**Background**

We sell robot joints and control parts from a catalogue to university labs, robot teams and builders of large models. They ask for a brushless digital position servo in the standard size, strong enough for legged robots and arms. They often strip gears in use, and want to repair the servo on their own bench. This is a premium product: strength and repair matter more than price, though cost still counts.

**Goals**

- Stall torque of 55 kg.cm (5.39 N m) and 545 degrees a second without load, both at 7.4 V.
- Hold 2.23 N m continuously, as an 11.3 kg pull on a 20 mm horn from any side.
- 126 degrees of travel, with less than 1 degree of free play at the horn.
- The output must never run past its travel into the gears, even at full torque with a failed signal.
- A stalled servo protects its own motor and lead.
- The user can reach and change the gears with a small screwdriver, without disturbing the electronics. Draw the servo opened for this job, for the service sheet.

**Constraints**

- About 3,000 a year.
- The body drops into a 40.5 x 20.5 mm opening, relieved at the output end for the lead. Four mounting holes on 48 x 10 mm take M4 screws.
- The output axis is on the long centre line, 10.1 mm from the middle of the hole pattern.
- At most 30 mm below the mounting face and 20 mm above it, without the horn.
- The output takes the usual 25-tooth horn, nominally 5.9 mm, with an M3 screw.
- At most 100 g with its lead.
- Supply of 5.0 to 8.4 V and a pulse signal, through a 300 mm three-core lead with a keyed plug at 2.54 mm pitch.
- Dry rooms up to 35 °C. No water protection is needed.

**Design reasoning**

**How much gear ratio, and where to put it**

The 20 mm width sets the motor. A 17 mm brushless motor, 20 mm long, leaves about 1.5 mm of case on each side. The one I choose turns 3,400 rpm a volt, which is 2.81 mN m an ampere. At 7.4 V and 0.3 A it runs at about 24,500 rpm. With the current limited to 10.5 A it gives (10.5 − 0.3) × 2.81 = 28.7 mN m.

Those two figures bracket the ratio. Speed allows at most 24,500 / 90.8 = 270 : 1. Torque, through a greased train at an assumed 75%, needs at least 5.39 / (0.0287 × 0.75) = 250 : 1. Four spur stages of 10:50, 12:48, 11:49 and 11:33 give 267 : 1.

Three stages would save a gear, but each would need 6.4 : 1. Even at module 0.3 on a 10-tooth pinion, that means a wheel 0.3 × 66 = 19.8 mm across in a case 20 mm wide. Four stages keep the fine wheels near 15 mm.

Giving each gear its own axis along the centre line doesn't work either. The distances add up to 9.1 + 9.1 + 9.1 + 11.2 = 38.5 mm, and the output axis has only 30.1 mm to the far end. So I fold the train over two pins. The motor drives a low wheel on the centre pin. That wheel's pinion drives a gear back above the motor, which drives an upper wheel on the centre pin again, and that one drives the output.

The gear above the motor needs a pin exactly where the motor pinion turns. I make this gear a hollow cup over a 7 mm tower on the deck. The tower holds the end pin, and a window 1.5 mm high in its foot lets the low wheel reach the motor pinion. An acetal liner steadies the cup on the tower. The final pinion passes beside the cup's 10.2 mm drum with 0.54 mm to spare.

**What a stall does to teeth, pins and bearings**

The last mesh carries 5.39 N m / 8.25 mm = 653 N, so it gets module 0.5 and 3.3 mm of shared width. The mesh before it carries about 1.9 N m / 7.35 mm = 260 N on teeth of module 0.3, 2.5 mm wide. That is 260 / (2.5 × 0.3) = 350 MPa before the tooth's form is counted, already beyond brass. The upper wheel, the output gear and the pinions of the last two meshes are therefore case-hardened 16MnCr5. The low pinion is of the same steel. The low wheel stays brass. So far the cup gear does too, but its 1.2 mm rim takes 0.43 N m / 7.2 mm = 60 N at stall, about 630 MPa at the roots. Brass yields near 300 MPa, so this gear must become steel. The upper wheel runs between the cup's drum and the upper bearing, which are 3.2 mm apart. Only its rim is 2.5 mm thick. A boss in the top cover reaches down into a dish in its middle and holds the centre pin's bush. Without the boss the pin would stand 1 mm longer and bend about a fifth harder.

The three steel pinions are hobbed along their whole length and turned down at one end. The stub teeth press into broached slots in their wheels, so teeth carry the torque and not friction.

Both mesh forces push the centre pin the same way, about 910 N together. It is a 2 mm hardened roller, held 3.9 mm deep in a bronze deck bush and 1.2 mm in a bush in the top cover.

The output shaft is smallest at its spline root, 5.4 mm across with the M3 thread inside. Its torsion at stall is 16 × 5,390 × 5.4 / (π × (5.4⁴ − 3⁴)) = 193 MPa, against a shear yield near 370 MPa in the steel's core. What the spline's sharp roots add is still to be worked out. Two 6 × 10 × 2.5 mm ball bearings carry the shaft, 8.5 mm apart. The lower one sits inside the output gear and slips over a hollow boss on the deck, so the sensor drive can pass through its middle.

For the hard stop, a 2 mm dowel in the output wheel runs in a curved track in the top cover. The track's ends lie 2.3 degrees beyond the commanded travel, and the dowel stays 2.1 mm clear of the upper wheel.

**Knowing where the horn is**

Counting motor turns would give fine steps, but it loses the position at power-off and can't see play in the gears. I put a conductive-plastic potentiometer under the deck, on the output axis. A moulded acetal coupling links it to the output gear. Crush ribs take out the play, and an off-axis tang lets it fit one way only. Hall sensors inside the motor serve only to switch its windings.

**A case that is also heat sink and gearbox**

The case holds every gear centre, takes the stop's blow and sheds the motor's heat. A plastic case would do none of these well. Steel would be too heavy: the three case parts come to about 40 g in aluminium by estimate, and would be about 116 g in steel. At 3,000 a year a die-casting tool is hard to justify, since every seat would still need machining. I mill all three parts and anodise them: the middle case and bottom cover from 6061-T6, and the top cover, which holds the stop's track, from 7075-T6.

The deck's gear seats are cut in one holding. The motor's bore comes from the other side, so the low wheel's teeth are thinned by 0.05 mm to allow for the mismatch. Seven grooves form the fins. The thinnest wall they leave is 0.58 mm, at the end of the case behind the motor.

The circuit board lies flat below motor and sensor. A silicone pad, squeezed by 0.2 mm, presses it against rails in the case and leads heat into the bottom cover. The lead leaves through a rubber grommet trapped in the seam and is soldered to the board.

**Opening it again**

The two covers have separate screws. Four M2 screws from above hold the top cover, and four from below hold the bottom one, so a gear repair never exposes the board. With the top cover off, the upper bearing, the gears and the centre pin lift out by hand. The low gear then slides out sideways from under the tower.

Assembly runs the other way:

1. Press in the deck bush and end pin, slide in the low gear and drop the centre pin.
2. Fit motor and sensor from below.
3. Add the output gear, cup gear, upper gear and upper bearing.
4. Solder and seat the board, then close the bottom.
5. Close the top.

I draw it with the top cover and its screws on the bench behind, and the output at one end of its travel.

**Check against the brief**

- **Stall torque:** the motor gives 28.7 mN m × 267 × 0.75 = 5.75 N m, only 7% over on an assumed efficiency and a cool winding. With the winding at 80 °C, 7.4 V drives only about 7.4 / 0.78 = 9.5 A, which gives about 5.2 N m: missed when hot. That needs a stronger motor, measured hot. The gears are to be tested, with the cup gear in steel. With teeth 1.5 mm wide, the roots of the third mesh would see about 2,200 MPa at stall by estimate, which leaves no reserve. At 2.5 mm they see 2,200 × 1.5 / 2.5 = 1,320 MPa. At 653 / (3.3 × 0.5) = 396 MPa before form, the last mesh sees about 1,500 MPa. Case-hardened teeth stand about 2,300 MPa a thousand times, but only 900 MPa for good. The centre pin bends at about 1,400 MPa, and the end pin at about 600 MPa; hardened pins yield near 1,800 MPa. How many stalls teeth and pins last must be calculated before release.
- **Speed:** by calculation 24,500 / 267.3 = 91.7 rpm, or 550 degrees a second. Gear drag could take that 1% lead, so it isn't shown until tested; if short, the ratio must fall toward 250 : 1, and the stronger motor make up the torque.
- **Holding 2.23 N m:** it takes 2.23 / (267 × 0.00281) = 3 A, the motor's continuous rating, and 3² × 0.55 = 5 W. The warming of about 45 K is an estimate to be tested, and counts cold copper. At 80 °C the winding loses 1.24 times as much, which makes it about 55 K. In a 35 °C room that is 90 °C, above the 85 °C at which the controller is to cut the torque: missed. The motor must lose less, or the case shed more. The aluminium case then burns at a touch. The top cover therefore has a hot-surface mark engraved beside the output, and the instructions say to let the servo cool before it is handled.
- **Horn pull:** met for the bearings when holding, missed at stall. The pull puts 111 × 14.75 / 8.5 = 193 N on the upper one, and the mesh adds up to 74 N. The lower one takes 111 × 6.25 / 8.5 = 82 N from the pull and up to 213 N from the mesh. Their static rating is about 220 N, so the races will mark, and more so at stall. A slow shaft that needn't run quietly may load them to twice that rating, 440 N, and holding brings at most 82 + 213 = 295 N. A stall on the same horn brings up to 295 × 5.39 / 2.23 = 713 N, which is too much. The mesh alone puts up to 213 × 5.39 / 2.23 = 515 N on the lower one, so a second support for the horn wouldn't be enough. The bearings need a higher rating, and their play and roughness must be tested after many stalls. The upper one lifts off, and the lower one is changed with the output gear.
- **Travel and play:** 126 degrees is met. Play is about 0.7 degrees by estimate, to be tested.
- **Overrun:** to be tested. The stop keeps its dowel clear of the gears. A stall puts 5.39 / 0.0062 = 870 N on 2 × 1.5 mm of aluminium, 290 MPa. That is about the yield of 6061-T6 and would leave no reserve, so the top cover is of 7075-T6, which yields at about 500 MPa and costs a little more. A blow at full speed can be harder than a stall, and may still dent the track's ends. Its force on track and teeth has yet to be calculated, and may call for steel ends.
- **Stall protection:** to be tested. The controller is to fold back to 3 A after 0.6 s, and its firmware is still to be written.
- **Gear repair:** met, with the horn's screw and the cover's four, for every gear but the motor pinion, which is pressed on its shaft and stays with the motor. Can the buyer accept that exception?
- **Mounting:** met. The body is 40 × 20 mm, and the grommet stands 1 mm out into the lead's relief. The ears have 4.5 mm holes on 48 × 10 mm, and the output axis is at 10.1 mm.
- **Height:** met, 26.5 mm below the mounting face and 17.9 mm above.
- **Horn fit:** 25 straight V teeth, 5.95 mm across, with an M3 thread; to be tested on customers' horns.
- **Mass:** met, about 86 g, and some 4 g more for the lead's wire.
- **Supply and lead:** the lead and plug are as asked. Running on a pulse signal from 5.0 to 8.4 V is to be tested, once the firmware is written. The torque and speed hold at 7.4 V and fall at 5 V. The plug is good for 3 A, so higher currents are for short spells.
- **Cost:** not costed.

design.py (build123d, millimetres) builds the pieces and their assembly, and ends with product, the parts list, where each made piece names the folder of its shop programs. Its other words: bodies: what moves as one, the first standing still; joins: how the copies of a body hold; joints: a tree, each at 0 in the pose drawn; couples: gears, screws, belts and cables; cables: drawn only; order: each copy with the way it comes from, and how far; show: about six seconds of the product at work; beside: lies by the product; yearly: how many are made in a year; spec: the ratings, loads, sizes and flows of such a product; drives: what moves each axis; tools: tool points with their payload; tolerances: datums, sizes and fits that matter, by piece. Part 1 of 2:

FILE: design.py
"""Standard-size brushless servo, 55 kg.cm, opened: the top cover and its screws lie behind the case."""

from math import acos, atan, cos, degrees, hypot, pi, radians, sin, sqrt, tan
from typing import NamedTuple

from build123d import *


# ---------------------------------------------------------------- fits, on the diameter
PRESS = 0.02
SPIGOT_PRESS = 0.03  # on the tips of a pinion's stub teeth, in its wheel
PIN_PRESS = 0.02  # end pin and stop pin in their finish-milled seats; the top cover shuts both in
BEARING_SLIP = 0.01
RECESS_PRESS = 0.01  # the lower bearing in its recess, N7; it is ordered with MC5 play, 0.013 to 0.020, and this takes 0.007
SHAFT_PRESS = 0.025  # the pinion on the motor's h6 shaft; it stays tight in the widest bore
PLASTIC_PRESS = 0.06  # turned acetal in brass
RIB_PRESS = 0.1  # over the crush ribs of a moulding
SLIP = 0.02
RUN = 0.06
PIN_RUN = 0.02  # a pinion on its pin, greased
PILOT_GAP = 0.05  # a side, between a cover and the step that locates it
END_PLAY = 0.1  # along the output shaft, under the top cover
TURNED_LENGTH, MILLED_DEPTH = 0.03, 0.02  # plus or minus, on what sets an end play
SEAT_POSITION = 0.035  # across the zone that holds an axis
PIN_SEAT_BAND, SPIGOT_BAND = [-0.02, 0.005], [-0.012, 0.012]  # under and over; they keep these press fits tight
LEAD_IN = 0.3
EDGE = 0.1

# ---------------------------------------------------------------- axes, along the centre line
OUTPUT_X = 10.1
FINE_CENTRES = 9.1
FINAL_CENTRES = 11.2
CENTRE_X = OUTPUT_X - FINAL_CENTRES
END_X = CENTRE_X - FINE_CENTRES  # the end pin, and the motor under it
TRAVEL = 126
OUTPUT_ANGLE = 108  # of the stop pin from +x, at the end of the travel
SENSOR_ANGLE = TRAVEL / 2  # of the potentiometer's shaft from its electrical centre, where its flat faces its lugs


# ---------------------------------------------------------------- teeth
BACKLASH = 0.01  # off each gear's tooth thickness; with the play of pins and bearings the output has 0.7 degrees at most
MOTOR_BACKLASH = 0.05  # off the low wheel's teeth: the motor sits in a bore that is cut from the other side of the case


class Teeth(NamedTuple):
    module: float
    count: int
    shift: float = 0
    pressure_angle: float = 20
    topped: float = 0  # off the tips, on the diameter
    backlash: float = BACKLASH

    @property
    def tip_d(self):
        return round(self.module * (self.count + 2 + 2 * self.shift) - self.topped, 3)

    @property
    def root_d(self):
        return round(self.module * (self.count - 2.5 + 2 * self.shift), 3)


MOTOR_PINION = Teeth(0.3, 10, 0.35)
LOW_WHEEL = Teeth(0.3, 50, backlash=MOTOR_BACKLASH)
LOW_PINION = Teeth(0.3, 12, 0.2)
CUP_RIM = Teeth(0.3, 48, 0.15)
CUP_PINION = Teeth(0.3, 11, 0.45, topped=0.07)  # the shift leaves a rim of one tooth's height round the end pin
UPPER_WHEEL = Teeth(0.3, 49, -0.1)
FINAL_PINION = Teeth(0.5, 11, 0.42)
OUTPUT_WHEEL = Teeth(0.5, 33)
SPLINE_TEETH, SPLINE_D, SPLINE_ROOT_D, SPLINE_LAND = 25, 5.95, 5.4, 0.08  # 25T servo spline: straight V flanks, with a land at tip and root

# ---------------------------------------------------------------- case; heights are from the underside
CASE_L, CASE_W, CASE_R = 40, 20, 2
HOLE_X, HOLE_Y = 17.5, 7.5
CORNERS = [(sx * HOLE_X, sy * HOLE_Y) for sx, sy in ((1, 1), (-1, 1), (-1, -1), (1, -1))]
CASE_THREAD, CASE_CORE, CASE_CLEAR, CASE_THREAD_L = 2, 1.6, 2.1, 5  # M2
SEAM_Z, RIM_Z, DECK_Z = 5.7, 26.5, 27
DECK_INSET, DECK_NOTCH_R, DECK_TIP_R, DECK_BEVEL = 1, 2.1, 1, 0.2
GROOVE_Z, GROOVE_W, GROOVE_PITCH, GROOVE_DEPTH = 7.6, 1.5, 2.7, 0.7
SHALLOW_GROOVES, DEEP_GROOVES = (0, 4, 5, 6), (1, 2, 3)
BARREL_R, WAIST_R = 9.5, 7  # floor of the deep grooves
CORE_X0, CORE_X1, CORE_Y, CORE_R, CORE_BEVEL = 2, 19, 8.8, 2, 4.4
SCRIBE_Z, SCRIBE_DEPTH, SCRIBE_ANGLE = (20.4, 20.8), 0.1, 60
LIP_H = 0.7
LEDGE_X, LEDGE_L, LEDGE_Y = 4.5, 16, 8.2  # two rails that the board is pressed against
FOOT_X, FOOT_Y = -18, 2.3  # inner faces of two feet for its motor end
BAY_D, BAY_Z = 15.6, 21.5  # the sensor's room
POST_Z = 32.3  # top of the tower
TOWER_D, WINDOW_X, WINDOW_H, PINION_ROOM_D = 7, -9.1, 1.5, 4.4
SHOULDER_D, BOSS_BORE = 6.5, 4.1
NOTCH_W, NOTCH_H, NOTCH_ROOM_W, NOTCH_ROOM_R = 5.4, 2.6, 9.4, 1  # for the grommet, half in each case part

# bottom cover
BEVEL_H, BEVEL_ANGLE, RELIEF_R = 1.5, 30, 2.4
WALL, BOSS_R, TRAY_TIP_R = 0.8, 2.3, 1.6
FLOOR_Z, WELL_INSET, WELL_NOTCH_R = 1, 1.8, 3.2  # squeezes the thermal pad by 0.2
TRAY_Z = 2.1  # clear under the board
MOTOR_ROOM_D, MOTOR_ROOM_Z = 17.3, 4.1
SPOT_D, SPOT_Z = 3.7, 2

# top cover
TOP_Z, RING_D, RING_Z, SHAFT_HOLE_D = 39.6, 13, 40.4, 6.4
MARK_AT, MARK_R, MARK_LINE, MARK_DEPTH = (-3.5, -1.2), 5, 0.4, 0.2  # hot-surface sign, engraved in its top
MARK_WAVE, MARK_PITCH = [(0, -0.7), (0.2, -0.3), (-0.2, 0.5), (0, 0.9)], 1.1
MARK_BAR_L, MARK_BAR_Y = 4, -1.3
TOP_BEVEL, NOSE_BEVEL = 1.2, 3.5
EAR_L, EAR_T, EAR_HOLE_D, EAR_SLOT_W, EAR_PITCH_X, EAR_PITCH_Y = 54, 2.5, 4.5, 2.5, 48, 10  # standard servo mount, 48 x 10
SEAT_Z, SEAT_R = 34.6, 2
ROOF_Z = 36.9
CENTRE_BOSS_Z, CENTRE_BOSS_D = 35.9, 9  # hangs from the roof into the upper wheel's dish, and keeps the centre pin short
HOLLOW_Z, HOLLOW_INSET, HOLLOW_NOTCH_R = 33.8, 1.2, 2.3
GEAR_ROOMS = [(OUTPUT_X, 18, HOLLOW_Z), (CENTRE_X, 15.6, ROOF_Z), (END_X, 11, 34.2), (END_X, 5.4, ROOF_Z)]  # x, across, up to
TRACK_W, TRACK_Z = 2.5, 35.9  # clear of the longest dowel, with the output pulled up

# ---------------------------------------------------------------- gear train
PROUD = 0.1  # a pinion's end stands out of its wheel, as a thrust face
LOW_WHEEL_Z, LOW_WHEEL_T = 27.2, 1
CUP_Z, CUP_RIM_T, CUP_H, DRUM_D, DRUM_BEVEL = 28.5, 1.2, 5.2, 10.2, 0.35
CUP_BORE, CUP_TOP_T = 8.8, 1.3
LINER_H = CUP_H - CUP_TOP_T
LINER_PLAY = 0.2  # the press takes 0.07 of it, and 40 degrees of warming 0.05
UPPER_WHEEL_Z, UPPER_WHEEL_T, UPPER_RIM_T = 34.2, 1.5, 2.5  # the rim stands up past the final pinion
DISH_D, DISH_FLOOR_D = 10.6, 9.8  # in its top, for the cover's boss; the pinion stands proud of its floor
LOW_PINION_Z = LOW_WHEEL_Z - PROUD
FINAL_PINION_Z = 30.2
PINION_TOP_Z, CUP_PINION_TOP_Z = UPPER_WHEEL_Z + UPPER_WHEEL_T, UPPER_WHEEL_Z + UPPER_RIM_T
FINAL_SPIGOT_D = 5.4
LOW_SPIGOT_D, CUP_SPIGOT_D = 3.6, 3.5
LOW_PILOT_D, CUP_PILOT_D, FINAL_PILOT_D = 3.1, 2.9, 4.7  # the bores that are broached for the stub teeth
MOTOR_PINION_Z, MOTOR_PINION_L, MOTOR_PINION_GRIP = 26.5, 1.8, 1.5  # goes on with about 240 N, and holds twice the stall torque or more
CENTRE_PIN_TOP_Z, END_PIN_TOP_Z, CENTRE_PIN_D, END_PIN_D = 37, 38, 2, 1.5
CENTRE_PIN_L, END_PIN_L = 13.8, 7.8  # DIN 5402 needle rollers
CENTRE_PIN_Z, END_PIN_Z = CENTRE_PIN_TOP_Z - CENTRE_PIN_L, END_PIN_TOP_Z - END_PIN_L
BUSH_D, COVER_BUSH_L = 3.5, 1.5
END_BUSH_D, END_BUSH_L = 2.6, 1.8  # it stands clear of the upper wheel's teeth
DECK_BUSH_L = LOW_PINION_Z - CENTRE_PIN_Z  # two diameters, so that it clamps the pin's foot
CENTRE_BUSH_Z, END_BUSH_Z = CENTRE_BOSS_Z - PROUD, ROOF_Z - PROUD
COVER_BUSHES = [(CENTRE_X, BUSH_D, CENTRE_BOSS_Z, CENTRE_BUSH_Z + COVER_BUSH_L), (END_X, END_BUSH_D, ROOF_Z, END_BUSH_Z + END_BUSH_L)]  # x, across, seat from, up to

# output gear; heights are from its underside
OUTPUT_Z, HUB_D, HUB_H = 28.4, 11.6, 1.4  # the hub holds the lower bearing below the stop pin
OUTPUT_T, OUTPUT_BEVEL = 3.7, 0.2
WHEEL_TOP = HUB_H + OUTPUT_T
NECK_D, NECK_TOP, SPLINE_FROM, SPLINE_RUN_OUT, SHAFT_TOP = 6.5, 8.5, 11.6, 1.2, 16
NECK_R = 0.5  # at its root, against cracks in the quench
HORN_THREAD, HORN_SINK_D = 3, 4  # M3 horn screw
HORN_THREAD_L, HORN_CORE, HORN_CORE_L = 6, 2.5, 7.6
SLOT_L, SLOT_W, SLOT_TOP = 4.6, 1.6, 4.6
SLOT_Y = 0.3  # slot and tang lie off the axis, so that they fit one way round only
STOP_R, STOP_D = 6.2, 2
STOP_L, STOP_SUNK = 4, 2.2  # ISO 8734 dowel
STOP_HOLE_D = STOP_D - PIN_PRESS
BEARING_BORE, BEARING_D, BEARING_W = 6, 10, 2.5  # MR106
INNER_RING_D, OUTER_RING_BORE = 7, 9
BEARING_RELIEF_D, BEARING_RELIEF = 8.8, 0.2  # a shoulder bears on one ring only
UPPER_BEARING_Z = OUTPUT_Z + NECK_TOP
BEARING_SEAT_D, BOSS_Z = BEARING_BORE - BEARING_SLIP, OUTPUT_Z + BEARING_W

# ---------------------------------------------------------------- motor, sensor, board and lead
MOTOR_D, MOTOR_L, MOTOR_Z, MOTOR_SHAFT_D = 17, 20, 4.4, 1.5
MOTOR_TOP_Z = MOTOR_Z + MOTOR_L
MOTOR_CAP_D, MOTOR_CAP_H = 13, 2  # its front cap steps in, and leaves room for the centre pin's foot
BARREL_BORE, BARREL_Z, CAP_ROOM_D = 17.04, MOTOR_TOP_Z - MOTOR_CAP_H + 0.1, 13.2
MOTOR_PILOT_D, MOTOR_PILOT_H, PILOT_ROOM_D, PILOT_ROOM_H = 6, 1, 6.1, 1.2
MAGNET_D, MAGNET_Z, MAGNET_L, AIR_GAP = 8, 3, 13.5, 0.25
MOTOR_THREAD, MOTOR_THREAD_L, MOTOR_SCREW_Y, MOTOR_CLEAR, MOTOR_SINK_D, MOTOR_SINK_Z = 1.4, 2.8, 5, 1.5, 2.1, 26.2
PHASE_PINS = [(-7.7, y) for y in (-4.2, 0, 4.2)]
HALL_PINS = [(END_X + k * 1.27, 7.2) for k in range(-2, 3)]
PHASE_PIN_D, PHASE_POST_D, HALL_PIN_D, PIN_TAIL = 1, 1.6, 0.4, 0.1
POT_D, POT_H, POT_EAR_T, POT_EAR_W, POT_PILOT_D, POT_PILOT_H = 9, 5, 1, 3.2, 4, 1.5
POT_SCREW_X, POT_THREAD, POT_CORE, POT_CLEAR = 6, 1.6, 1.25, 1.7
POT_SHAFT_D, POT_FLAT, POT_SHAFT_H = 2, 0.5, 5.1
POT_LUGS, POT_LUG_L = [(x, 3) for x in (-2, 0, 2)], 1.5
COUPLING_D, COUPLING_Z, TANG_L, TANG_H, COUPLING_DRAFT = 3.7, 23.1, 2.6, 1.7, 0.5
COUPLING_L = BOSS_Z - COUPLING_Z
SOCKET_DEPTH, SOCKET_MOUTH_D = 3.8, 2.5  # deeper than the shaft, so that a push lands on the potentiometer's body
RIB_R, RIB_GAP, TANG_RIB_PITCH, SOCKET_RIB_PITCH = 0.3, 0.05, 1.8, 1
BOARD_Z, BOARD_T, BOARD_GAP = 2.3, 0.8, 0.2
BOARD_TOP_Z = BOARD_Z + BOARD_T
LEAD_PADS = [(14, y) for y in (-2.2, 0, 2.2)]
POT_PADS = [(x, 5.6) for x in (6.5, 8.5, 10.5)]
POWER_HOLE_D, SIGNAL_HOLE_D = 1.2, 0.6
PAD_T, PAD_GAP = 1.5, 0.3
WIRE_D, SENSOR_WIRE_D, LOOP_R = 1.2, 0.7, 2.7
GROMMET_W, GROMMET_FLANGE_T, GROMMET_R = 7.4, 1, 0.3
GROMMET_H = 3  # the case parts squeeze it into the notch, so that it grips the lead
PLUG_L, PLUG_W, PLUG_T, PLUG_PITCH, PLUG_KEY, PLUG_MOUTH = 14, 7.9, 2.7, 2.54, 0.9, 3  # three-pole keyed servo plug, 2.54 pitch


class Screw(NamedTuple):  # JCIS 10-70 cross-recessed precision screw
    d: float
    pitch: float
    length: float
    head_d: float
    head_h: float


BOTTOM_SCREW = Screw(CASE_THREAD, 0.4, 8, 3.5, 1)
TOP_SCREW = Screw(CASE_THREAD, 0.4, 12, 3.5, 1)
MOTOR_SCREW = Screw(MOTOR_THREAD, 0.3, 4, 2, 0.5)
POT_SCREW = Screw(POT_THREAD, 0.35, 4, 2.8, 0.85)

# what lies on the bench behind the case
COVER_AT, COVER_ANGLE = (29, 37), 247
SCREW_PLACES = [(-17, -12.5 - 4 * k) for k in range(4)]  # alongside the cover
LEAD_L, BEND_R, LEAD_Y, COIL_X, COIL_R, COIL_TURNS = 300, 4.4, 13, -1.5, 8.8, 4.35

UP = (Align.CENTER, Align.CENTER, Align.MIN)
DOWN = (Align.CENTER, Align.CENTER, Align.MAX)


# ================================================================ outlines
def level(z):
    return Plane.XY.offset(z)


def upright(x, y=0.0):
    return Axis((x, y, 0), (0, 0, 1))


def polar(r, angle):
    return r * cos(angle), r * sin(angle)


def between(a, b, distance):
    """The point that lies so far from a toward b."""
    share = distance / hypot(b[0] - a[0], b[1] - a[1])
    return a[0] + (b[0] - a[0]) * share, a[1] + (b[1] - a[1]) * share


def gear_outline(teeth):
    """Involute spur teeth, the first on +x."""
    alpha, step = radians(teeth.pressure_angle), 2 * pi / teeth.count
    pitch_r, tip_r, root_r = teeth.module * teeth.count / 2, teeth.tip_d / 2, teeth.root_d / 2
    base_r = pitch_r * cos(alpha)
    thickness = teeth.module * (pi / 2 + 2 * teeth.shift * tan(alpha)) - teeth.backlash
    start_r = max(base_r, root_r)
    radii = [start_r + (tip_r - start_r) * (k / 4) ** 1.5 for k in range(5)]
    flank = [(r, thickness / 2 / pitch_r + tan(alpha) - alpha - tan(acos(base_r / r)) + acos(base_r / r)) for r in radii]
    tip_half, root_half = flank[-1][1], flank[0][1]
    with BuildSketch() as outline:
        with BuildLine():
            for centre in (k * step for k in range(teeth.count)):
                for side in (-1, 1):
                    Spline(*[polar(r, centre + side * half) for r, half in flank])
                    if root_r < base_r:
                        Line(polar(root_r, centre + side * root_half), polar(base_r, centre + side * root_half))
                ThreePointArc(*[polar(tip_r, centre + a) for a in (-tip_half, 0, tip_half)])
                ThreePointArc(*[polar(root_r, centre + a) for a in (root_half, step / 2, step - root_half)])
        make_face()
    return outline.sketch


def keyed_bore(teeth, spigot_d, pilot_d):
    """The hole in a wheel that takes the stub teeth of its pinion; their flanks carry the torque."""
    with BuildSketch() as outline:
        add(gear_outline(teeth))
        Circle(spigot_d / 2, mode=Mode.INTERSECT)
        Circle(pilot_d / 2)
    return outline.sketch


def case_outline(inset=0.0):
    with BuildSketch() as outline:
        RectangleRounded(CASE_L - 2 * inset, CASE_W - 2 * inset, CASE_R - inset)
    return outline.sketch


def scalloped(inset, notch_r, tip_r):
    """The case's rectangle, set in, and drawn round the four corner screws."""
    x, y, hole = CASE_L / 2 - inset, CASE_W / 2 - inset, (HOLE_X, HOLE_Y)
    back = sqrt((notch_r + tip_r) ** 2 - (x - tip_r - HOLE_X) ** 2)
    end_tip, side_tip = (x - tip_r, HOLE_Y - back), (HOLE_X - back, y - tip_r)
    with BuildSketch() as outline:
        with BuildLine():
            end = Line((x, 0), (x, end_tip[1]))
            tip = TangentArc(end @ 1, between(hole, end_tip, notch_r), tangent=end % 1)
            notch = TangentArc(tip @ 1, between(hole, side_tip, notch_r), tangent=tip % 1)
            tip = TangentArc(notch @ 1, (side_tip[0], y), tangent=notch % 1)
            Line(tip @ 1, (0, y))
            mirror(about=Plane.YZ)
            mirror(about=Plane.XZ)
        make_face()
    return outline.sketch


def deck_outline(gap=0.0):
    return scalloped(DECK_INSET - gap, DECK_NOTCH_R - gap, DECK_TIP_R + gap)


def tray_outline(gap=0.0):
    return scalloped(WALL + gap, BOSS_R + gap, TRAY_TIP_R - gap)


def well_outline(gap=0.0):
    return scalloped(WELL_INSET + gap, WELL_NOTCH_R + gap, TRAY_TIP_R - gap)


def hollow_outline():
    return scalloped(HOLLOW_INSET, HOLLOW_NOTCH_R, TRAY_TIP_R)


def core_outline():
    """What the deep grooves leave: the motor's barrel, a waist, and the sensor's room with bevelled corners."""
    motor, shoulder = (END_X, 0), (CORE_X0, CORE_Y - CORE_R)
    span, near, far = hypot(shoulder[0] - END_X, shoulder[1]), BARREL_R + WAIST_R, CORE_R + WAIST_R
    reach = polar(near, atan(shoulder[1] / (shoulder[0] - END_X)) + acos((near**2 + span**2 - far**2) / (2 * near * span)))
    waist = (END_X + reach[0], reach[1])
    with BuildSketch() as outline:
        with BuildLine():
            barrel = TangentArc((END_X - BARREL_R, 0), between(motor, waist, BARREL_R), tangent=(0, 1))
            hollow = TangentArc(barrel @ 1, between(shoulder, waist, CORE_R), tangent=barrel % 1)
            TangentArc(hollow @ 1, (CORE_X0, CORE_Y), tangent=hollow % 1)
            FilletPolyline((CORE_X0, CORE_Y), (CORE_X1 - CORE_BEVEL, CORE_Y), (CORE_X1, CORE_Y - CORE_BEVEL), (CORE_X1, 0), radius=CORE_R)
            mirror(about=Plane.XZ)
        make_face()
    return outline.sketch


def corner_relief(x, y, radius):
    """Room for the head of a corner screw, open to its corner."""
    with BuildSketch() as outline:
        SlotCenterPoint((x + x / HOLE_X, y + y / HOLE_Y), (x, y), 2 * radius)
    return outline.sketch


def track_middle():
    """The way of the stop pin in the top cover. Its two round ends, square to the pin's way, are the hard stops, 2.3 degrees past the travel."""
    with BuildSketch() as outline:
        with BuildLine():
            way = CenterArc((OUTPUT_X, 0), STOP_R, OUTPUT_ANGLE - TRAVEL, TRAVEL)
            Line(way @ 1, way @ 0)
        make_face()
    return outline.sketch


def hot_mark():
    """The hot-surface sign: three waves over a line, in a triangle."""
    with BuildSketch() as outline:
        for r, mode in ((MARK_R, Mode.ADD), (MARK_R - 2 * MARK_LINE, Mode.SUBTRACT)):
            with BuildLine():
                Polyline(*[polar(r, pi / 2 + k * 2 * pi / 3) for k in range(3)], close=True)
            make_face(mode=mode)
        with Locations((0, MARK_BAR_Y)):
            Rectangle(MARK_BAR_L, MARK_LINE)
        for x in (-MARK_PITCH, 0, MARK_PITCH):
            with BuildLine():
                left = Spline(*[(x - MARK_LINE / 2 + sway, y) for sway, y in MARK_WAVE])
                right = Spline(*[(x + MARK_LINE / 2 + sway, y) for sway, y in MARK_WAVE])
                Line(left @ 0, right @ 0)
                Line(left @ 1, right @ 1)
            make_face()
    return outline.sketch


def socket_outline():
    """Clear of the potentiometer's flatted shaft but for four crush ribs, and turned so that mid travel is its electrical centre."""
    r, rib = POT_SHAFT_D / 2, RIB_R - RIB_PRESS / 2
    with BuildSketch() as outline:
        add(flatted(POT_SHAFT_D + 2 * RIB_GAP, POT_FLAT))
        with Locations(*[(side * SOCKET_RIB_PITCH / 2, r - POT_FLAT + rib) for side in (1, -1)]):
            Circle(RIB_R, mode=Mode.SUBTRACT)
        with PolarLocations(r + rib, 2, 210, 240):
            Circle(RIB_R, mode=Mode.SUBTRACT)
    return outline.sketch.rotate(Axis.Z, SENSOR_ANGLE - OUTPUT_ANGLE)


def socket():
    """The coupling's hollow, with a funnel that leads the shaft onto the ribs."""
    with BuildPart() as hollow:
        extrude(socket_outline(), SOCKET_DEPTH, dir=(0, 0, 1))
        Cone(SOCKET_MOUTH_D / 2, 0, SOCKET_MOUTH_D / 2, align=UP)
    return hollow.part


def flatted(d, flat):
    with BuildSketch() as outline:
        Circle(d / 2)
        with Locations((0, d / 2)):
            Rectangle(d, 2 * flat, mode=Mode.SUBTRACT)
    return outline.sketch


def turned(*profile):
    """The half section of a round piece, from (diameter, height) corners."""
    with BuildSketch(Plane.XZ) as section:
        with BuildLine():
            Polyline(*[(d / 2, z) for d, z in profile], close=True)
        make_face()
    return section.sketch


def ring_section(bore, d, length, edge=EDGE):
    """A plain ring with all four edges broken."""
    return turned((bore + 2 * edge, 0), (d - 2 * edge, 0), (d, edge), (d, length - edge), (d - 2 * edge, length), (bore + 2 * edge, length), (bore, length - edge), (bore, edge))


def bore_section(d, mouth_z, floor_z, lead_in=LEAD_IN):
    """A flat-bottomed bore with a lead-in at its mouth."""
    way = 1 if floor_z > mouth_z else -1
    return turned((0, mouth_z), (d + 2 * lead_in, mouth_z), (d, mouth_z + way * lead_in), (d, floor_z), (0, floor_z))


# ================================================================ case
def make_middle_case():
    with BuildPart() as case:
        extrude(level(SEAM_Z) * case_outline(), RIM_Z - SEAM_Z)
        # cooling fins
        for grooves, floor in ((SHALLOW_GROOVES, case_outline(GROOVE_DEPTH)), (DEEP_GROOVES, core_outline())):
            with BuildSketch(*[level(GROOVE_Z + k * GROOVE_PITCH) for k in grooves]):
                Rectangle(CASE_L + 2, CASE_W + 2)
                add(floor, mode=Mode.SUBTRACT)
            extrude(amount=GROOVE_W, mode=Mode.SUBTRACT)
        # two fine lines round the third fin
        scribe_h = SCRIBE_DEPTH * tan(radians(SCRIBE_ANGLE))
        for z in SCRIBE_Z:
            extrude(level(z) * case_outline(), -scribe_h, mode=Mode.SUBTRACT)
            extrude(level(z - scribe_h) * case_outline(), scribe_h, taper=90 - SCRIBE_ANGLE)
        # the deck locates the top cover
        extrude(level(RIM_Z) * deck_outline(), DECK_Z - RIM_Z, dir=(0, 0, 1))
        chamfer(case.edges().group_by(Axis.Z)[-1], DECK_BEVEL)
        # the lip locates the bottom cover; two rails and two feet back the board
        extrude(level(SEAM_Z) * tray_outline(PILOT_GAP), LIP_H, dir=(0, 0, -1))
        rail_w = CASE_W / 2 - WALL - PILOT_GAP - LEDGE_Y
        with Locations(*[(LEDGE_X, side * (LEDGE_Y + rail_w / 2), BOARD_TOP_Z) for side in (1, -1)]):
            Box(LEDGE_L, rail_w, SEAM_Z - BOARD_TOP_Z, align=UP)
        with BuildSketch(level(BOARD_TOP_Z)):
            with Locations((FOOT_X, 0)):
                Rectangle(CASE_W, CASE_W, align=(Align.MAX, Align.CENTER))
            Rectangle(CASE_L, 2 * FOOT_Y, mode=Mode.SUBTRACT)
            add(tray_outline(PILOT_GAP), mode=Mode.INTERSECT)
        extrude(amount=SEAM_Z - BOARD_TOP_Z, dir=(0, 0, 1))
        # tower for the end pin, with a window where the low wheel meets the motor pinion
        tower = turned((0, DECK_Z), (TOWER_D, DECK_Z), (TOWER_D, POST_Z - LEAD_IN), (TOWER_D - 2 * LEAD_IN, POST_Z), (0, POST_Z))
        revolve(Pos(END_X, 0) * tower, upright(END_X))
        with Locations((WINDOW_X + TOWER_D / 2, 0, DECK_Z)):
            Box(TOWER_D, 2 * TOWER_D, WINDOW_H, align=UP, mode=Mode.SUBTRACT)
        revolve(Pos(END_X, 0) * bore_section(END_PIN_D - PIN_PRESS, POST_Z, END_PIN_Z, 2 * EDGE), upright(END_X), mode=Mode.SUBTRACT)
        # seat of the centre pin's bush
        revolve(Pos(CENTRE_X, 0) * bore_section(BUSH_D - PRESS, DECK_Z, CENTRE_PIN_Z, 2 * EDGE), upright(CENTRE_X), mode=Mode.SUBTRACT)
        # hollow boss for the lower bearing
        seat = BEARING_SEAT_D
        boss = turned((0, DECK_Z), (SHOULDER_D, DECK_Z), (SHOULDER_D, OUTPUT_Z), (seat, OUTPUT_Z), (seat, BOSS_Z - LEAD_IN), (seat - 2 * LEAD_IN, BOSS_Z), (0, BOSS_Z))
        revolve(Pos(OUTPUT_X, 0) * boss, upright(OUTPUT_X))
        with Locations((OUTPUT_X, 0, BOSS_Z)):
            Hole(BOSS_BORE / 2)
        # the motor's barrel
        lip_z = SEAM_Z - LIP_H
        revolve(Pos(END_X, 0) * bore_section(BARREL_BORE, BOARD_TOP_Z, BARREL_Z, EDGE), upright(END_X), mode=Mode.SUBTRACT)
        revolve(Pos(END_X, 0) * Rot(0, 0, -90) * bore_section(BARREL_BORE, lip_z, SEAM_Z, EDGE), upright(END_X), 180, mode=Mode.SUBTRACT)
        with Locations((END_X, 0, MOTOR_TOP_Z)):
            Cylinder(CAP_ROOM_D / 2, MOTOR_CAP_H, align=DOWN, mode=Mode.SUBTRACT)
            Cylinder(PILOT_ROOM_D / 2, PILOT_ROOM_H, align=UP, mode=Mode.SUBTRACT)
            Cylinder(PINION_ROOM_D / 2, DECK_Z + WINDOW_H - MOTOR_TOP_Z, align=UP, mode=Mode.SUBTRACT)
        with Locations(*[(END_X, side * MOTOR_SCREW_Y, DECK_Z) for side in (1, -1)]):
            CounterBoreHole(MOTOR_CLEAR / 2, MOTOR_SINK_D / 2, DECK_Z - MOTOR_SINK_Z)
        # the sensor's room and its two tapped holes
        with Locations((OUTPUT_X, 0, lip_z)):
            Cylinder(BAY_D / 2, BAY_Z - lip_z, align=UP, mode=Mode.SUBTRACT)
        with Locations(*[(OUTPUT_X + side * POT_SCREW_X, 0, DECK_Z) for side in (1, -1)]):
            Hole(POT_THREAD / 2, DECK_Z - BAY_Z)
        # upper half of the grommet's notch
        with BuildSketch(level(lip_z)):
            with Locations((CASE_L / 2 - WALL, 0)):
                Rectangle(4 * WALL, NOTCH_W)
                RectangleRounded(4, NOTCH_ROOM_W, NOTCH_ROOM_R, align=(Align.MAX, Align.CENTER))
        extrude(amount=LIP_H + NOTCH_H / 2, mode=Mode.SUBTRACT)
        # corner holes, drilled through and tapped from both ends
        with Locations(*[(x, y, RIM_Z) for x, y in CORNERS]):
            CounterBoreHole(CASE_CORE / 2, CASE_THREAD / 2, CASE_THREAD_L)
        with Locations(*[(x, y, SEAM_Z) for x, y in CORNERS]):
            Cylinder(CASE_THREAD / 2, CASE_THREAD_L, align=UP, mode=Mode.SUBTRACT)
    return case.part


def make_bottom_cover():
    with BuildPart() as cover:
        extrude(level(BEVEL_H) * case_outline(), SEAM_Z - BEVEL_H)
        extrude(level(BEVEL_H) * case_outline(), -BEVEL_H, taper=BEVEL_ANGLE)
        for x, y in CORNERS:
            extrude(corner_relief(x, y, RELIEF_R), BEVEL_H, dir=(0, 0, 1), mode=Mode.SUBTRACT)
        # tray for the board, and a well for the thermal pad
        extrude(level(TRAY_Z) * tray_outline(), SEAM_Z - TRAY_Z, dir=(0, 0, 1), mode=Mode.SUBTRACT)
        extrude(level(FLOOR_Z) * well_outline(), TRAY_Z - FLOOR_Z, dir=(0, 0, 1), mode=Mode.SUBTRACT)
        with Locations((END_X, 0, MOTOR_ROOM_Z)):
            Cylinder(MOTOR_ROOM_D / 2, SEAM_Z, align=UP, mode=Mode.SUBTRACT)
        # lower half of the grommet's notch
        with Locations((CASE_L / 2, 0, SEAM_Z)):
            Box(4 * WALL, NOTCH_W, NOTCH_H, mode=Mode.SUBTRACT)
        # screw holes, spot-faced
        with Locations(*CORNERS):
            Cylinder(CASE_CLEAR / 2, SEAM_Z, align=UP, mode=Mode.SUBTRACT)
            Cylinder(SPOT_D / 2, SPOT_Z, align=UP, mode=Mode.SUBTRACT)
    return cover.part


def make_top_cover():
    with BuildPart() as cover:
        extrude(level(RIM_Z) * case_outline(), TOP_Z - RIM_Z)
        # bevels along the top, a larger one over the cup gear
        with BuildSketch(Plane.YZ):
            with Locations(*[(side * CASE_W / 2, TOP_Z) for side in (1, -1)]):
                RegularPolygon(TOP_BEVEL, 4)
        extrude(amount=CASE_L, both=True, mode=Mode.SUBTRACT)
        with BuildSketch(Plane.XZ):
            for side, bevel in ((1, TOP_BEVEL), (-1, NOSE_BEVEL)):
                with Locations((side * CASE_L / 2, TOP_Z)):
                    RegularPolygon(bevel, 4)
        extrude(amount=CASE_W, both=True, mode=Mode.SUBTRACT)
        for x, y in CORNERS:
            extrude(level(SEAT_Z) * corner_relief(x, y, SEAT_R), TOP_Z - SEAT_Z, dir=(0, 0, 1), mode=Mode.SUBTRACT)
        # slotted ears
        with BuildSketch(level(RIM_Z)):
            RectangleRounded(EAR_L, CASE_W, CASE_R)
            with GridLocations(EAR_PITCH_X, EAR_PITCH_Y, 2, 2):
                Circle(EAR_HOLE_D / 2, mode=Mode.SUBTRACT)
            with GridLocations(EAR_L, EAR_PITCH_Y, 2, 2):
                Rectangle(EAR_L - EAR_PITCH_X, EAR_SLOT_W, mode=Mode.SUBTRACT)
        extrude(amount=EAR_T)
        # ring round the spline
        with Locations((OUTPUT_X, 0, TOP_Z)):
            Cylinder(RING_D / 2, RING_Z - TOP_Z, align=UP)
        # hot-surface sign beside it
        extrude(Pos(*MARK_AT, TOP_Z) * hot_mark(), MARK_DEPTH, dir=(0, 0, -1), mode=Mode.SUBTRACT)
        # rebate for the deck, hollow and rooms for the gears, track for the stop pin
        extrude(level(RIM_Z) * deck_outline(PILOT_GAP), DECK_Z + PILOT_GAP - RIM_Z, dir=(0, 0, 1), mode=Mode.SUBTRACT)
        extrude(level(RIM_Z) * hollow_outline(), HOLLOW_Z - RIM_Z, dir=(0, 0, 1), mode=Mode.SUBTRACT)
        for x, d, top in GEAR_ROOMS:
            with Locations((x, 0, RIM_Z)):
                Cylinder(d / 2, top - RIM_Z, align=UP, mode=Mode.SUBTRACT)
        # boss for the centre pin's bush
        with Locations((CENTRE_X, 0, ROOF_Z)):
            Cylinder(CENTRE_BOSS_D / 2, ROOF_Z - CENTRE_BOSS_Z, align=DOWN)
        with BuildSketch(level(HOLLOW_Z)):
            add(track_middle())
            offset(amount=TRACK_W / 2)
        extrude(amount=TRACK_Z - HOLLOW_Z, mode=Mode.SUBTRACT)
        # seat of the upper bearing
        seat_top = UPPER_BEARING_Z + BEARING_W + END_PLAY
        with Locations((OUTPUT_X, 0, RIM_Z)):
            for d, top in ((BEARING_D + SLIP, seat_top), (BEARING_RELIEF_D, seat_top + BEARING_RELIEF), (SHAFT_HOLE_D, RING_Z)):
                Cylinder(d / 2, top - RIM_Z, align=UP, mode=Mode.SUBTRACT)
        # seats of the two pin bushes
        for x, d, mouth, top in COVER_BUSHES:
            revolve(Pos(x, 0) * bore_section(d - PRESS, mouth, top, 2 * EDGE), upright(x), mode=Mode.SUBTRACT)
        with Locations(*[(x, y, SEAT_Z) for x, y in CORNERS]):
            Hole(CASE_CLEAR / 2)
    return cover.part


# ================================================================ gears
def wheel_section(teeth, bore, thickness):
    return ring_section(bore, teeth.tip_d + 2 * EDGE, thickness)


def pinion_section(teeth, bore, length, spigot_d, spigot_l):
    """A pinion with its lower end turned down; the stubs of its teeth key it to the wheel."""
    spigot, d = spigot_d + SPIGOT_PRESS, teeth.tip_d + 2 * EDGE
    return turned((bore, 0), (spigot - 2 * EDGE, 0), (spigot, EDGE), (spigot, spigot_l), (d, spigot_l), (d, length), (bore, length))


def make_motor_pinion():
    with BuildPart() as pinion:
        revolve(wheel_section(MOTOR_PINION, MOTOR_SHAFT_D - SHAFT_PRESS, MOTOR_PINION_L))
        extrude(gear_outline(MOTOR_PINION), MOTOR_PINION_L, dir=(0, 0, 1), mode=Mode.INTERSECT)
    return pinion.part


def make_low_wheel():
    with BuildPart() as wheel:
        revolve(wheel_section(LOW_WHEEL, LOW_PILOT_D, LOW_WHEEL_T))
        extrude(gear_outline(LOW_WHEEL), LOW_WHEEL_T, dir=(0, 0, 1), mode=Mode.INTERSECT)
        extrude(keyed_bore(LOW_PINION, LOW_SPIGOT_D, LOW_PILOT_D), LOW_WHEEL_T, dir=(0, 0, 1), mode=Mode.SUBTRACT)
    return wheel.part


def make_low_pinion():
    length = FINAL_PINION_Z - LOW_PINION_Z
    with BuildPart() as pinion:
        revolve(pinion_section(LOW_PINION, CENTRE_PIN_D + PIN_RUN, length, LOW_SPIGOT_D, LOW_WHEEL_T + PROUD))
        extrude(gear_outline(LOW_PINION), length, dir=(0, 0, 1), mode=Mode.INTERSECT)
    return pinion.part


def make_cup_gear():
    with BuildPart() as cup:
        extrude(gear_outline(CUP_RIM), CUP_RIM_T, dir=(0, 0, 1))
        Cylinder(DRUM_D / 2, CUP_H, align=UP)
        chamfer(cup.edges().group_by(Axis.Z)[-1], DRUM_BEVEL)
        revolve(bore_section(CUP_BORE, 0, CUP_H - CUP_TOP_T), mode=Mode.SUBTRACT)  # hollow, over the tower
        revolve(bore_section(CUP_PILOT_D, CUP_H, 0, EDGE), mode=Mode.SUBTRACT)
        extrude(keyed_bore(CUP_PINION, CUP_SPIGOT_D, CUP_PILOT_D), CUP_H, dir=(0, 0, 1), mode=Mode.SUBTRACT)
    return cup.part


def make_cup_liner():  # steadies the cup's rim on the tower; shut in between the cup's roof and the low wheel
    with BuildPart() as liner:
        revolve(ring_section(TOWER_D + LINER_PLAY, CUP_BORE + PLASTIC_PRESS, LINER_H, 2 * EDGE))
    return liner.part


def make_cup_pinion():
    length = CUP_PINION_TOP_Z - POST_Z
    with BuildPart() as pinion:
        revolve(pinion_section(CUP_PINION, END_PIN_D + PIN_RUN, length, CUP_SPIGOT_D, CUP_TOP_T + PROUD))
        extrude(gear_outline(CUP_PINION), length, dir=(0, 0, 1), mode=Mode.INTERSECT)
    return pinion.part


def make_upper_wheel():
    with BuildPart() as wheel:
        revolve(wheel_section(UPPER_WHEEL, FINAL_PILOT_D, UPPER_RIM_T))
        extrude(gear_outline(UPPER_WHEEL), UPPER_RIM_T, dir=(0, 0, 1), mode=Mode.INTERSECT)
        with Locations((0, 0, UPPER_RIM_T)):
            Cone(DISH_FLOOR_D / 2, DISH_D / 2, UPPER_RIM_T - UPPER_WHEEL_T + PROUD, align=DOWN, mode=Mode.SUBTRACT)
        # eleven keys, 0.35 high and right through the wheel's middle, bear 140 MPa at stall
        extrude(keyed_bore(FINAL_PINION, FINAL_SPIGOT_D, FINAL_PILOT_D), UPPER_WHEEL_T, dir=(0, 0, 1), mode=Mode.SUBTRACT)
    return wheel.part


def make_final_pinion():
    length = PINION_TOP_Z - FINAL_PINION_Z
    with BuildPart() as pinion:
        revolve(pinion_section(FINAL_PINION, CENTRE_PIN_D + PIN_RUN, length, FINAL_SPIGOT_D, UPPER_WHEEL_T))
        extrude(gear_outline(FINAL_PINION), length, dir=(0, 0, 1), mode=Mode.INTERSECT)
    return pinion.part


def spline_groove():
    """The V between two teeth of the spline, which runs out in a slope at its lower end."""
    x, y = polar(SPLINE_D / 2, pi / SPLINE_TEETH - SPLINE_LAND / SPLINE_D)
    root, full = SPLINE_ROOT_D / 2, SPLINE_FROM + SPLINE_RUN_OUT
    with BuildPart() as groove:
        with BuildSketch(level(SPLINE_FROM)):
            with BuildLine():
                Polyline((root, -SPLINE_LAND / 2), (x, -y), (x + LEAD_IN, -y), (x + LEAD_IN, y), (x, y), (root, SPLINE_LAND / 2), close=True)
            make_face()
        extrude(amount=SHAFT_TOP - SPLINE_FROM)
        revolve(turned((0, SPLINE_FROM), (SPLINE_D + EDGE, SPLINE_FROM), (SPLINE_ROOT_D - EDGE, full), (0, full)), mode=Mode.SUBTRACT)
    return groove.part


def make_output_gear():
    seat, seat_top, tip = BEARING_SEAT_D, NECK_TOP + BEARING_W + LEAD_IN, OUTPUT_WHEEL.tip_d
    with BuildPart() as gear:
        # blank: hub, wheel, neck, bearing seat and spline
        revolve(turned((0, 0), (HUB_D - 2 * EDGE, 0), (HUB_D, EDGE), (HUB_D, HUB_H), (tip + 2 * EDGE, HUB_H), (tip + 2 * EDGE, WHEEL_TOP - OUTPUT_BEVEL - EDGE), (tip - 2 * OUTPUT_BEVEL, WHEEL_TOP),
                       (NECK_D, WHEEL_TOP), (NECK_D, NECK_TOP), (seat, NECK_TOP), (seat, seat_top), (SPLINE_D, seat_top + EDGE), (SPLINE_D, SHAFT_TOP - LEAD_IN), (SPLINE_D - 2 * LEAD_IN, SHAFT_TOP), (0, SHAFT_TOP)))
        fillet(gear.edges().filter_by(GeomType.CIRCLE).filter_by_position(Axis.Z, WHEEL_TOP - EDGE / 2, WHEEL_TOP + EDGE / 2).sort_by(SortBy.RADIUS)[0], NECK_R)
        extrude(gear_outline(OUTPUT_WHEEL), SHAFT_TOP, dir=(0, 0, 1), mode=Mode.INTERSECT)
        # spline grooves, which run out above the bearing
        groove = spline_groove()
        with PolarLocations(0, SPLINE_TEETH):
            add(groove, mode=Mode.SUBTRACT)
        # thread for the horn screw
        with Locations((0, 0, SHAFT_TOP)):
            CounterSinkHole(HORN_THREAD / 2, HORN_SINK_D / 2, HORN_THREAD_L, 90)
            Hole(HORN_CORE / 2, HORN_CORE_L)
        # recess for the lower bearing, and the slot that drives the sensor, with its lead-in
        revolve(bore_section(BEARING_D - RECESS_PRESS, 0, BEARING_W), mode=Mode.SUBTRACT)
        Cylinder(BEARING_RELIEF_D / 2, BEARING_W + BEARING_RELIEF, align=UP, mode=Mode.SUBTRACT)
        with BuildSketch(level(BEARING_W + BEARING_RELIEF)), Locations((0, SLOT_Y)):
            SlotOverall(SLOT_L + 2 * LEAD_IN, SLOT_W + 2 * LEAD_IN)
        extrude(amount=LEAD_IN, taper=45, mode=Mode.SUBTRACT)
        with BuildSketch(), Locations((0, SLOT_Y)):
            SlotOverall(SLOT_L, SLOT_W)
        extrude(amount=SLOT_TOP, mode=Mode.SUBTRACT)
        # hole for the stop pin, behind a tooth that never comes into mesh; it ends above the bearing's recess
        revolve(Pos(STOP_R, 0) * bore_section(STOP_HOLE_D, WHEEL_TOP, WHEEL_TOP - STOP_SUNK, EDGE), upright(STOP_R), mode=Mode.SUBTRACT)
    return gear.part


def make_deck_bush():
    with BuildPart() as bush:
        revolve(ring_section(CENTRE_PIN_D + SLIP, BUSH_D, DECK_BUSH_L))
    return bush.part


def make_centre_bush():
    with BuildPart() as bush:
        revolve(ring_section(CENTRE_PIN_D + SLIP, BUSH_D, COVER_BUSH_L))
    return bush.part


def make_end_bush():
    with BuildPart() as bush:
        revolve(ring_section(END_PIN_D + SLIP, END_BUSH_D, END_BUSH_L))
    return bush.part


# ================================================================ sensor drive, board and lead
def make_sensor_coupling():  # shut in between the potentiometer and the output gear
    with BuildPart() as coupling:
        with BuildSketch():
            Circle(COUPLING_D / 2)
        extrude(amount=COUPLING_L, taper=COUPLING_DRAFT)
        with Locations((0, SLOT_Y, COUPLING_L)):
            Box(TANG_L, SLOT_W - 2 * RIB_GAP, TANG_H, align=UP)
        chamfer(coupling.edges().group_by(Axis.Z)[-1].filter_by(Axis.X), LEAD_IN)
        # four crush ribs take the play out of the tang
        with Locations((0, SLOT_Y, COUPLING_L)), GridLocations(TANG_RIB_PITCH, SLOT_W + RIB_PRESS - 2 * RIB_R, 2, 2):
            Cylinder(RIB_R, TANG_H - 2 * LEAD_IN, align=UP)
            with Locations((0, 0, TANG_H - 2 * LEAD_IN)):
                Cone(RIB_R, RIB_R / 3, LEAD_IN, align=UP)
        add(socket(), mode=Mode.SUBTRACT)
    return coupling.part


def board_outline():
    return tray_outline(BOARD_GAP)


def make_board():
    with BuildPart() as board:
        extrude(board_outline(), BOARD_T, dir=(0, 0, 1))
        for places, d in ((PHASE_PINS + LEAD_PADS, POWER_HOLE_D), (HALL_PINS + POT_PADS, SIGNAL_HOLE_D)):
            with Locations(*places):
                Hole(d / 2)
    return board.part


def make_thermal_pad():  # gap filler of 30 Shore 00, which presses with about 25 N
    with BuildPart() as pad:
        extrude(well_outline(PAD_GAP), PAD_T, dir=(0, 0, 1))
    return pad.part


def grommet_outline():
    """Two flanges and the neck between them, which lies in the case wall."""
    with BuildSketch() as outline:
        Rectangle(2 * WALL, NOTCH_W)
        with GridLocations(WALL + GROMMET_FLANGE_T, 0, 2, 1):
            RectangleRounded(GROMMET_FLANGE_T, GROMMET_W, GROMMET_R)
    return outline.sketch


def make_grommet():
    with BuildPart() as grommet:
        extrude(grommet_outline(), GROMMET_H / 2, both=True)
        with BuildSketch(Plane.YZ):
            SlotCenterToCenter(2 * WIRE_D, WIRE_D)
        extrude(amount=WALL + GROMMET_FLANGE_T, both=True, mode=Mode.SUBTRACT)
    return grommet.part


# ================================================================ bought parts
def make_motor_stator():  # can, winding, Hall sensors and rear pins
    with BuildPart() as stator:
        Cylinder(MOTOR_D / 2, MOTOR_L - MOTOR_CAP_H, align=UP)
        chamfer(stator.edges().filter_by(GeomType.CIRCLE), LEAD_IN)
        Cylinder(MOTOR_CAP_D / 2, MOTOR_L, align=UP)
        Cylinder(MOTOR_PILOT_D / 2, MOTOR_L + MOTOR_PILOT_H, align=UP)
        with Locations((0, 0, MAGNET_Z - AIR_GAP)):
            Cylinder(MAGNET_D / 2 + AIR_GAP, MAGNET_L + 2 * AIR_GAP, align=UP, mode=Mode.SUBTRACT)
        with Locations((0, 0, MOTOR_L + MOTOR_PILOT_H)):
            Hole((MOTOR_SHAFT_D + RUN) / 2)
        with Locations(*[(0, side * MOTOR_SCREW_Y, MOTOR_L) for side in (1, -1)]):
            Hole(MOTOR_THREAD / 2, MOTOR_THREAD_L)
        for places, d in ((PHASE_PINS, PHASE_PIN_D), (HALL_PINS, HALL_PIN_D)):
            with Locations(*[(x - END_X, y) for x, y in places]):
                Cylinder(d / 2, MOTOR_Z - BOARD_Z + PIN_TAIL, align=DOWN)
        # the board rests on the shoulders of the phase pins, so their solder bears none of the pad's push
        with Locations(*[(x - END_X, y) for x, y in PHASE_PINS]):
            Cylinder(PHASE_POST_D / 2, MOTOR_Z - BOARD_TOP_Z, align=DOWN)
    return stator.part


def make_motor_rotor():
    with BuildPart() as rotor:
        Cylinder(MOTOR_SHAFT_D / 2, MOTOR_PINION_Z + MOTOR_PINION_GRIP - MOTOR_Z, align=UP)
        chamfer(rotor.edges().filter_by(GeomType.CIRCLE), 2 * EDGE)
        with Locations((0, 0, MAGNET_Z)):
            Cylinder(MAGNET_D / 2, MAGNET_L, align=UP)
    return rotor.part


def make_pot_body():
    with BuildPart() as body:
        Cylinder(POT_D / 2, POT_H, align=DOWN)
        Cylinder(POT_PILOT_D / 2, POT_PILOT_H, align=UP)
        chamfer(body.edges().group_by(Axis.Z)[-1], LEAD_IN)
        with BuildSketch():
            SlotCenterToCenter(2 * POT_SCREW_X, POT_EAR_W)
            with GridLocations(2 * POT_SCREW_X, 0, 2, 1):
                Circle(POT_CLEAR / 2, mode=Mode.SUBTRACT)
        extrude(amount=-POT_EAR_T)
        with Locations(*[(x, y, -POT_H) for x, y in POT_LUGS]):
            Box(1, 0.3, POT_LUG_L, align=DOWN)
        with Locations((0, 0, -POT_H / 2)):
            Cylinder(POT_D / 2 - 1, POT_H / 4, mode=Mode.SUBTRACT)
            Cylinder((POT_SHAFT_D + RUN) / 2, POT_H, align=UP, mode=Mode.SUBTRACT)
    return body.part


def make_pot_shaft():  # with its wiper disc
    with BuildPart() as shaft:
        with Locations((0, 0, -POT_H / 2)):
            Cylinder(POT_D / 2 - 1.2, POT_H / 4 - EDGE)
            Cylinder(POT_SHAFT_D / 2, POT_H / 2 + POT_PILOT_H, align=UP)
        extrude(flatted(POT_SHAFT_D, POT_FLAT), POT_SHAFT_H)
        chamfer(shaft.edges().group_by(Axis.Z)[-1], 2 * EDGE)
    return shaft.part


BALL_D, BALLS, BALL_R = 1.2, 10, (INNER_RING_D + OUTER_RING_BORE) / 4
SHIELD_SUNK, SHIELD_T = 0.3, 0.1


def make_inner_ring():
    with BuildPart() as ring:
        revolve(ring_section(BEARING_BORE, INNER_RING_D, BEARING_W))
        with Locations((0, 0, BEARING_W / 2)):
            Torus(BALL_R, BALL_D / 2 + SLIP, mode=Mode.SUBTRACT)
    return ring.part


def make_outer_ring():  # with its balls and shields
    with BuildPart() as ring:
        revolve(ring_section(OUTER_RING_BORE, BEARING_D, BEARING_W, 1.5 * EDGE))
        with Locations((0, 0, BEARING_W / 2)), PolarLocations(BALL_R, BALLS):
            Sphere(BALL_D / 2, rotation=(0, 0, 180))
        with BuildSketch(level(SHIELD_SUNK), level(BEARING_W - SHIELD_SUNK - SHIELD_T)):
            Circle(OUTER_RING_BORE / 2 + EDGE)
            Circle(INNER_RING_D / 2 + EDGE, mode=Mode.SUBTRACT)
        extrude(amount=SHIELD_T)
    return ring.part


def make_pin(d, length):
    with BuildPart() as pin:
        Cylinder(d / 2, length, align=UP)
        chamfer(pin.edges().filter_by(GeomType.CIRCLE), EDGE)
    return pin.part


def make_screw(screw):
    with BuildPart() as part:
        Cylinder(screw.head_d / 2, screw.head_h, align=UP)
        fillet(part.edges().group_by(Axis.Z)[-1], screw.head_h / 2)
        Cylinder(screw.d / 2, screw.length, align=DOWN)
        chamfer(part.edges().group_by(Axis.Z)[0], screw.pitch / 2)
        with BuildSketch(level(screw.head_h)):
            for angle in (0, 90):
                Rectangle(0.6 * screw.head_d, 0.14 * screw.head_d, rotation=angle)
        extrude(amount=-0.8 * screw.head_h, mode=Mode.SUBTRACT)
    return part.part


def make_plug():
    with BuildPart() as plug:
        Box(PLUG_L, PLUG_W, PLUG_T, align=(Align.MIN, Align.CENTER, Align.MIN))
        chamfer(plug.edges().group_by(Axis.X)[-1], LEAD_IN)
        with Locations((PLUG_L / 2, PLUG_W / 2, 0)):
            Box(0.8 * PLUG_L, 2 * PLUG_KEY, PLUG_KEY, align=UP)
        for x, size in ((0, 1.8), (PLUG_L, 1)):
            with Locations(*[(x, k * PLUG_PITCH, PLUG_T / 2) for k in (-1, 0, 1)]):
                Box(2 * PLUG_MOUTH, size, size, mode=Mode.SUBTRACT)
    return plug.part

# ================================================================ placing
def meshed(angle, teeth, mate, toward):
    """The angle at which a mate that lies toward 0 or 180 degrees has a gap for this gear's tooth."""
    return (toward + 180 + ((toward - angle) * teeth.count + 180) / mate.count) % (360 / mate.count)


def coil_point(turns, out=0.0):
    """A point of the lead's coil, which winds down to the bench, and the way on from it."""
    angle, r = -pi / 2 - 2 * pi * turns, COIL_R + out
    z = SEAM_Z + (WIRE_D / 2 - SEAM_Z) * turns / COIL_TURNS
    return [COIL_X + r * cos(angle), LEAD_Y + COIL_R + r * sin(angle), z], [sin(angle), -cos(angle), 0]


PLUG_ANGLE = 180 - 360 * (COIL_TURNS % 1)
PLUG_AT = Vector(*coil_point(COIL_TURNS)[0][:2], 0) + Vector(12, 0, 0).rotate(Axis.Z, PLUG_ANGLE)


def lead_wire(k, finish):
    """One core of the lead, k = -1, 0 or 1: from its hole in the board, through the grommet, behind the case and round the coil to the plug."""
    x, y = LEAD_PADS[k + 1]
    side, out_x, wall_x = k * WIRE_D, CASE_L / 2 + GROMMET_FLANGE_T, CASE_L / 2 - WALL - GROMMET_FLANGE_T
    on_edge = SEAM_Z - 1.2 * side  # the flat lead stands on edge to go round the corner
    way = Vector(1, 0, 0).rotate(Axis.Z, PLUG_ANGLE)
    end = PLUG_AT + Vector(PLUG_MOUTH, k * PLUG_PITCH, PLUG_T / 2).rotate(Axis.Z, PLUG_ANGLE)
    points = [([x, y, BOARD_TOP_Z], [0.4, 0, 0.9]), ([wall_x, side, SEAM_Z], [1, 0, 0]), ([out_x, side, SEAM_Z], [1, 0, 0]),
              ([out_x + BEND_R, side + BEND_R, on_edge], [0, 1, 0]), ([out_x + BEND_R, LEAD_Y - side - BEND_R, on_edge], [0, 1, 0]), ([out_x, LEAD_Y - side, SEAM_Z], [-1, 0, 0]),
              *[coil_point(COIL_TURNS * n / 26, side) for n in range(27)], (list(end - way * PLUG_MOUTH), list(way)), (list(end), list(way))]
    return {"d": WIRE_D, "finish": finish, "through": [["frame", *point] for point in points]}


def sensor_wire(k, finish):
    """From a lug to the board, with a loop that lets the board be held clear for soldering."""
    (x, y), (pad_x, pad_y), top, r = POT_LUGS[k], POT_PADS[k], BAY_Z - POT_H - POT_LUG_L, LOOP_R
    x += OUTPUT_X
    points = [([x, y, top], [0, 0, -1]), ([x, y - r, top - r], [0, -1, 0]), ([x, -r, top - r], [0, -1, 0]), ([x, -2 * r, top - 2 * r], [0, 0, -1]), ([x, -r, top - 3 * r], [0, 1, 0]),
              ([pad_x, pad_y - r, top - 3 * r], [0, 1, 0]), ([pad_x, pad_y, top - 4 * r], [0, 0, -1]), ([pad_x, pad_y, BOARD_TOP_Z], [0, 0, -1])]
    return {"d": SENSOR_WIRE_D, "finish": finish, "through": [["frame", *point] for point in points]}


def lying(screw, x, y):
    """A screw on its side, resting on head and tip."""
    tilt = atan((screw.head_d - screw.d) / 2 / (screw.length - screw.pitch / 2))
    return Pos(x, y, screw.head_d / 2 * cos(tilt)) * Rot(0, 0, -90) * Rot(90 - degrees(tilt), 0, 0)


if __name__ == "__main__":
    output = Pos(OUTPUT_X, 0, 0) * Rot(0, 0, OUTPUT_ANGLE)
    aside = Pos(*COVER_AT) * Rot(0, 0, COVER_ANGLE)
    cover = aside * Pos(0, 0, -RIM_Z)
    flipped = Rot(180, 0, 0)
    upper_angle = meshed(OUTPUT_ANGLE, OUTPUT_WHEEL, FINAL_PINION, 180)
    cup_angle = meshed(upper_angle, UPPER_WHEEL, CUP_PINION, 180)
    low_angle = meshed(cup_angle, CUP_RIM, LOW_PINION, 0)
    upper, cup, low = (Pos(x, 0, 0) * Rot(0, 0, angle) for x, angle in ((CENTRE_X, upper_angle), (END_X, cup_angle), (CENTRE_X, low_angle)))
    inner_ring, outer_ring = make_inner_ring(), make_outer_ring()
    bottom_screw, top_screw, motor_screw, pot_screw = map(make_screw, (BOTTOM_SCREW, TOP_SCREW, MOTOR_SCREW, POT_SCREW))
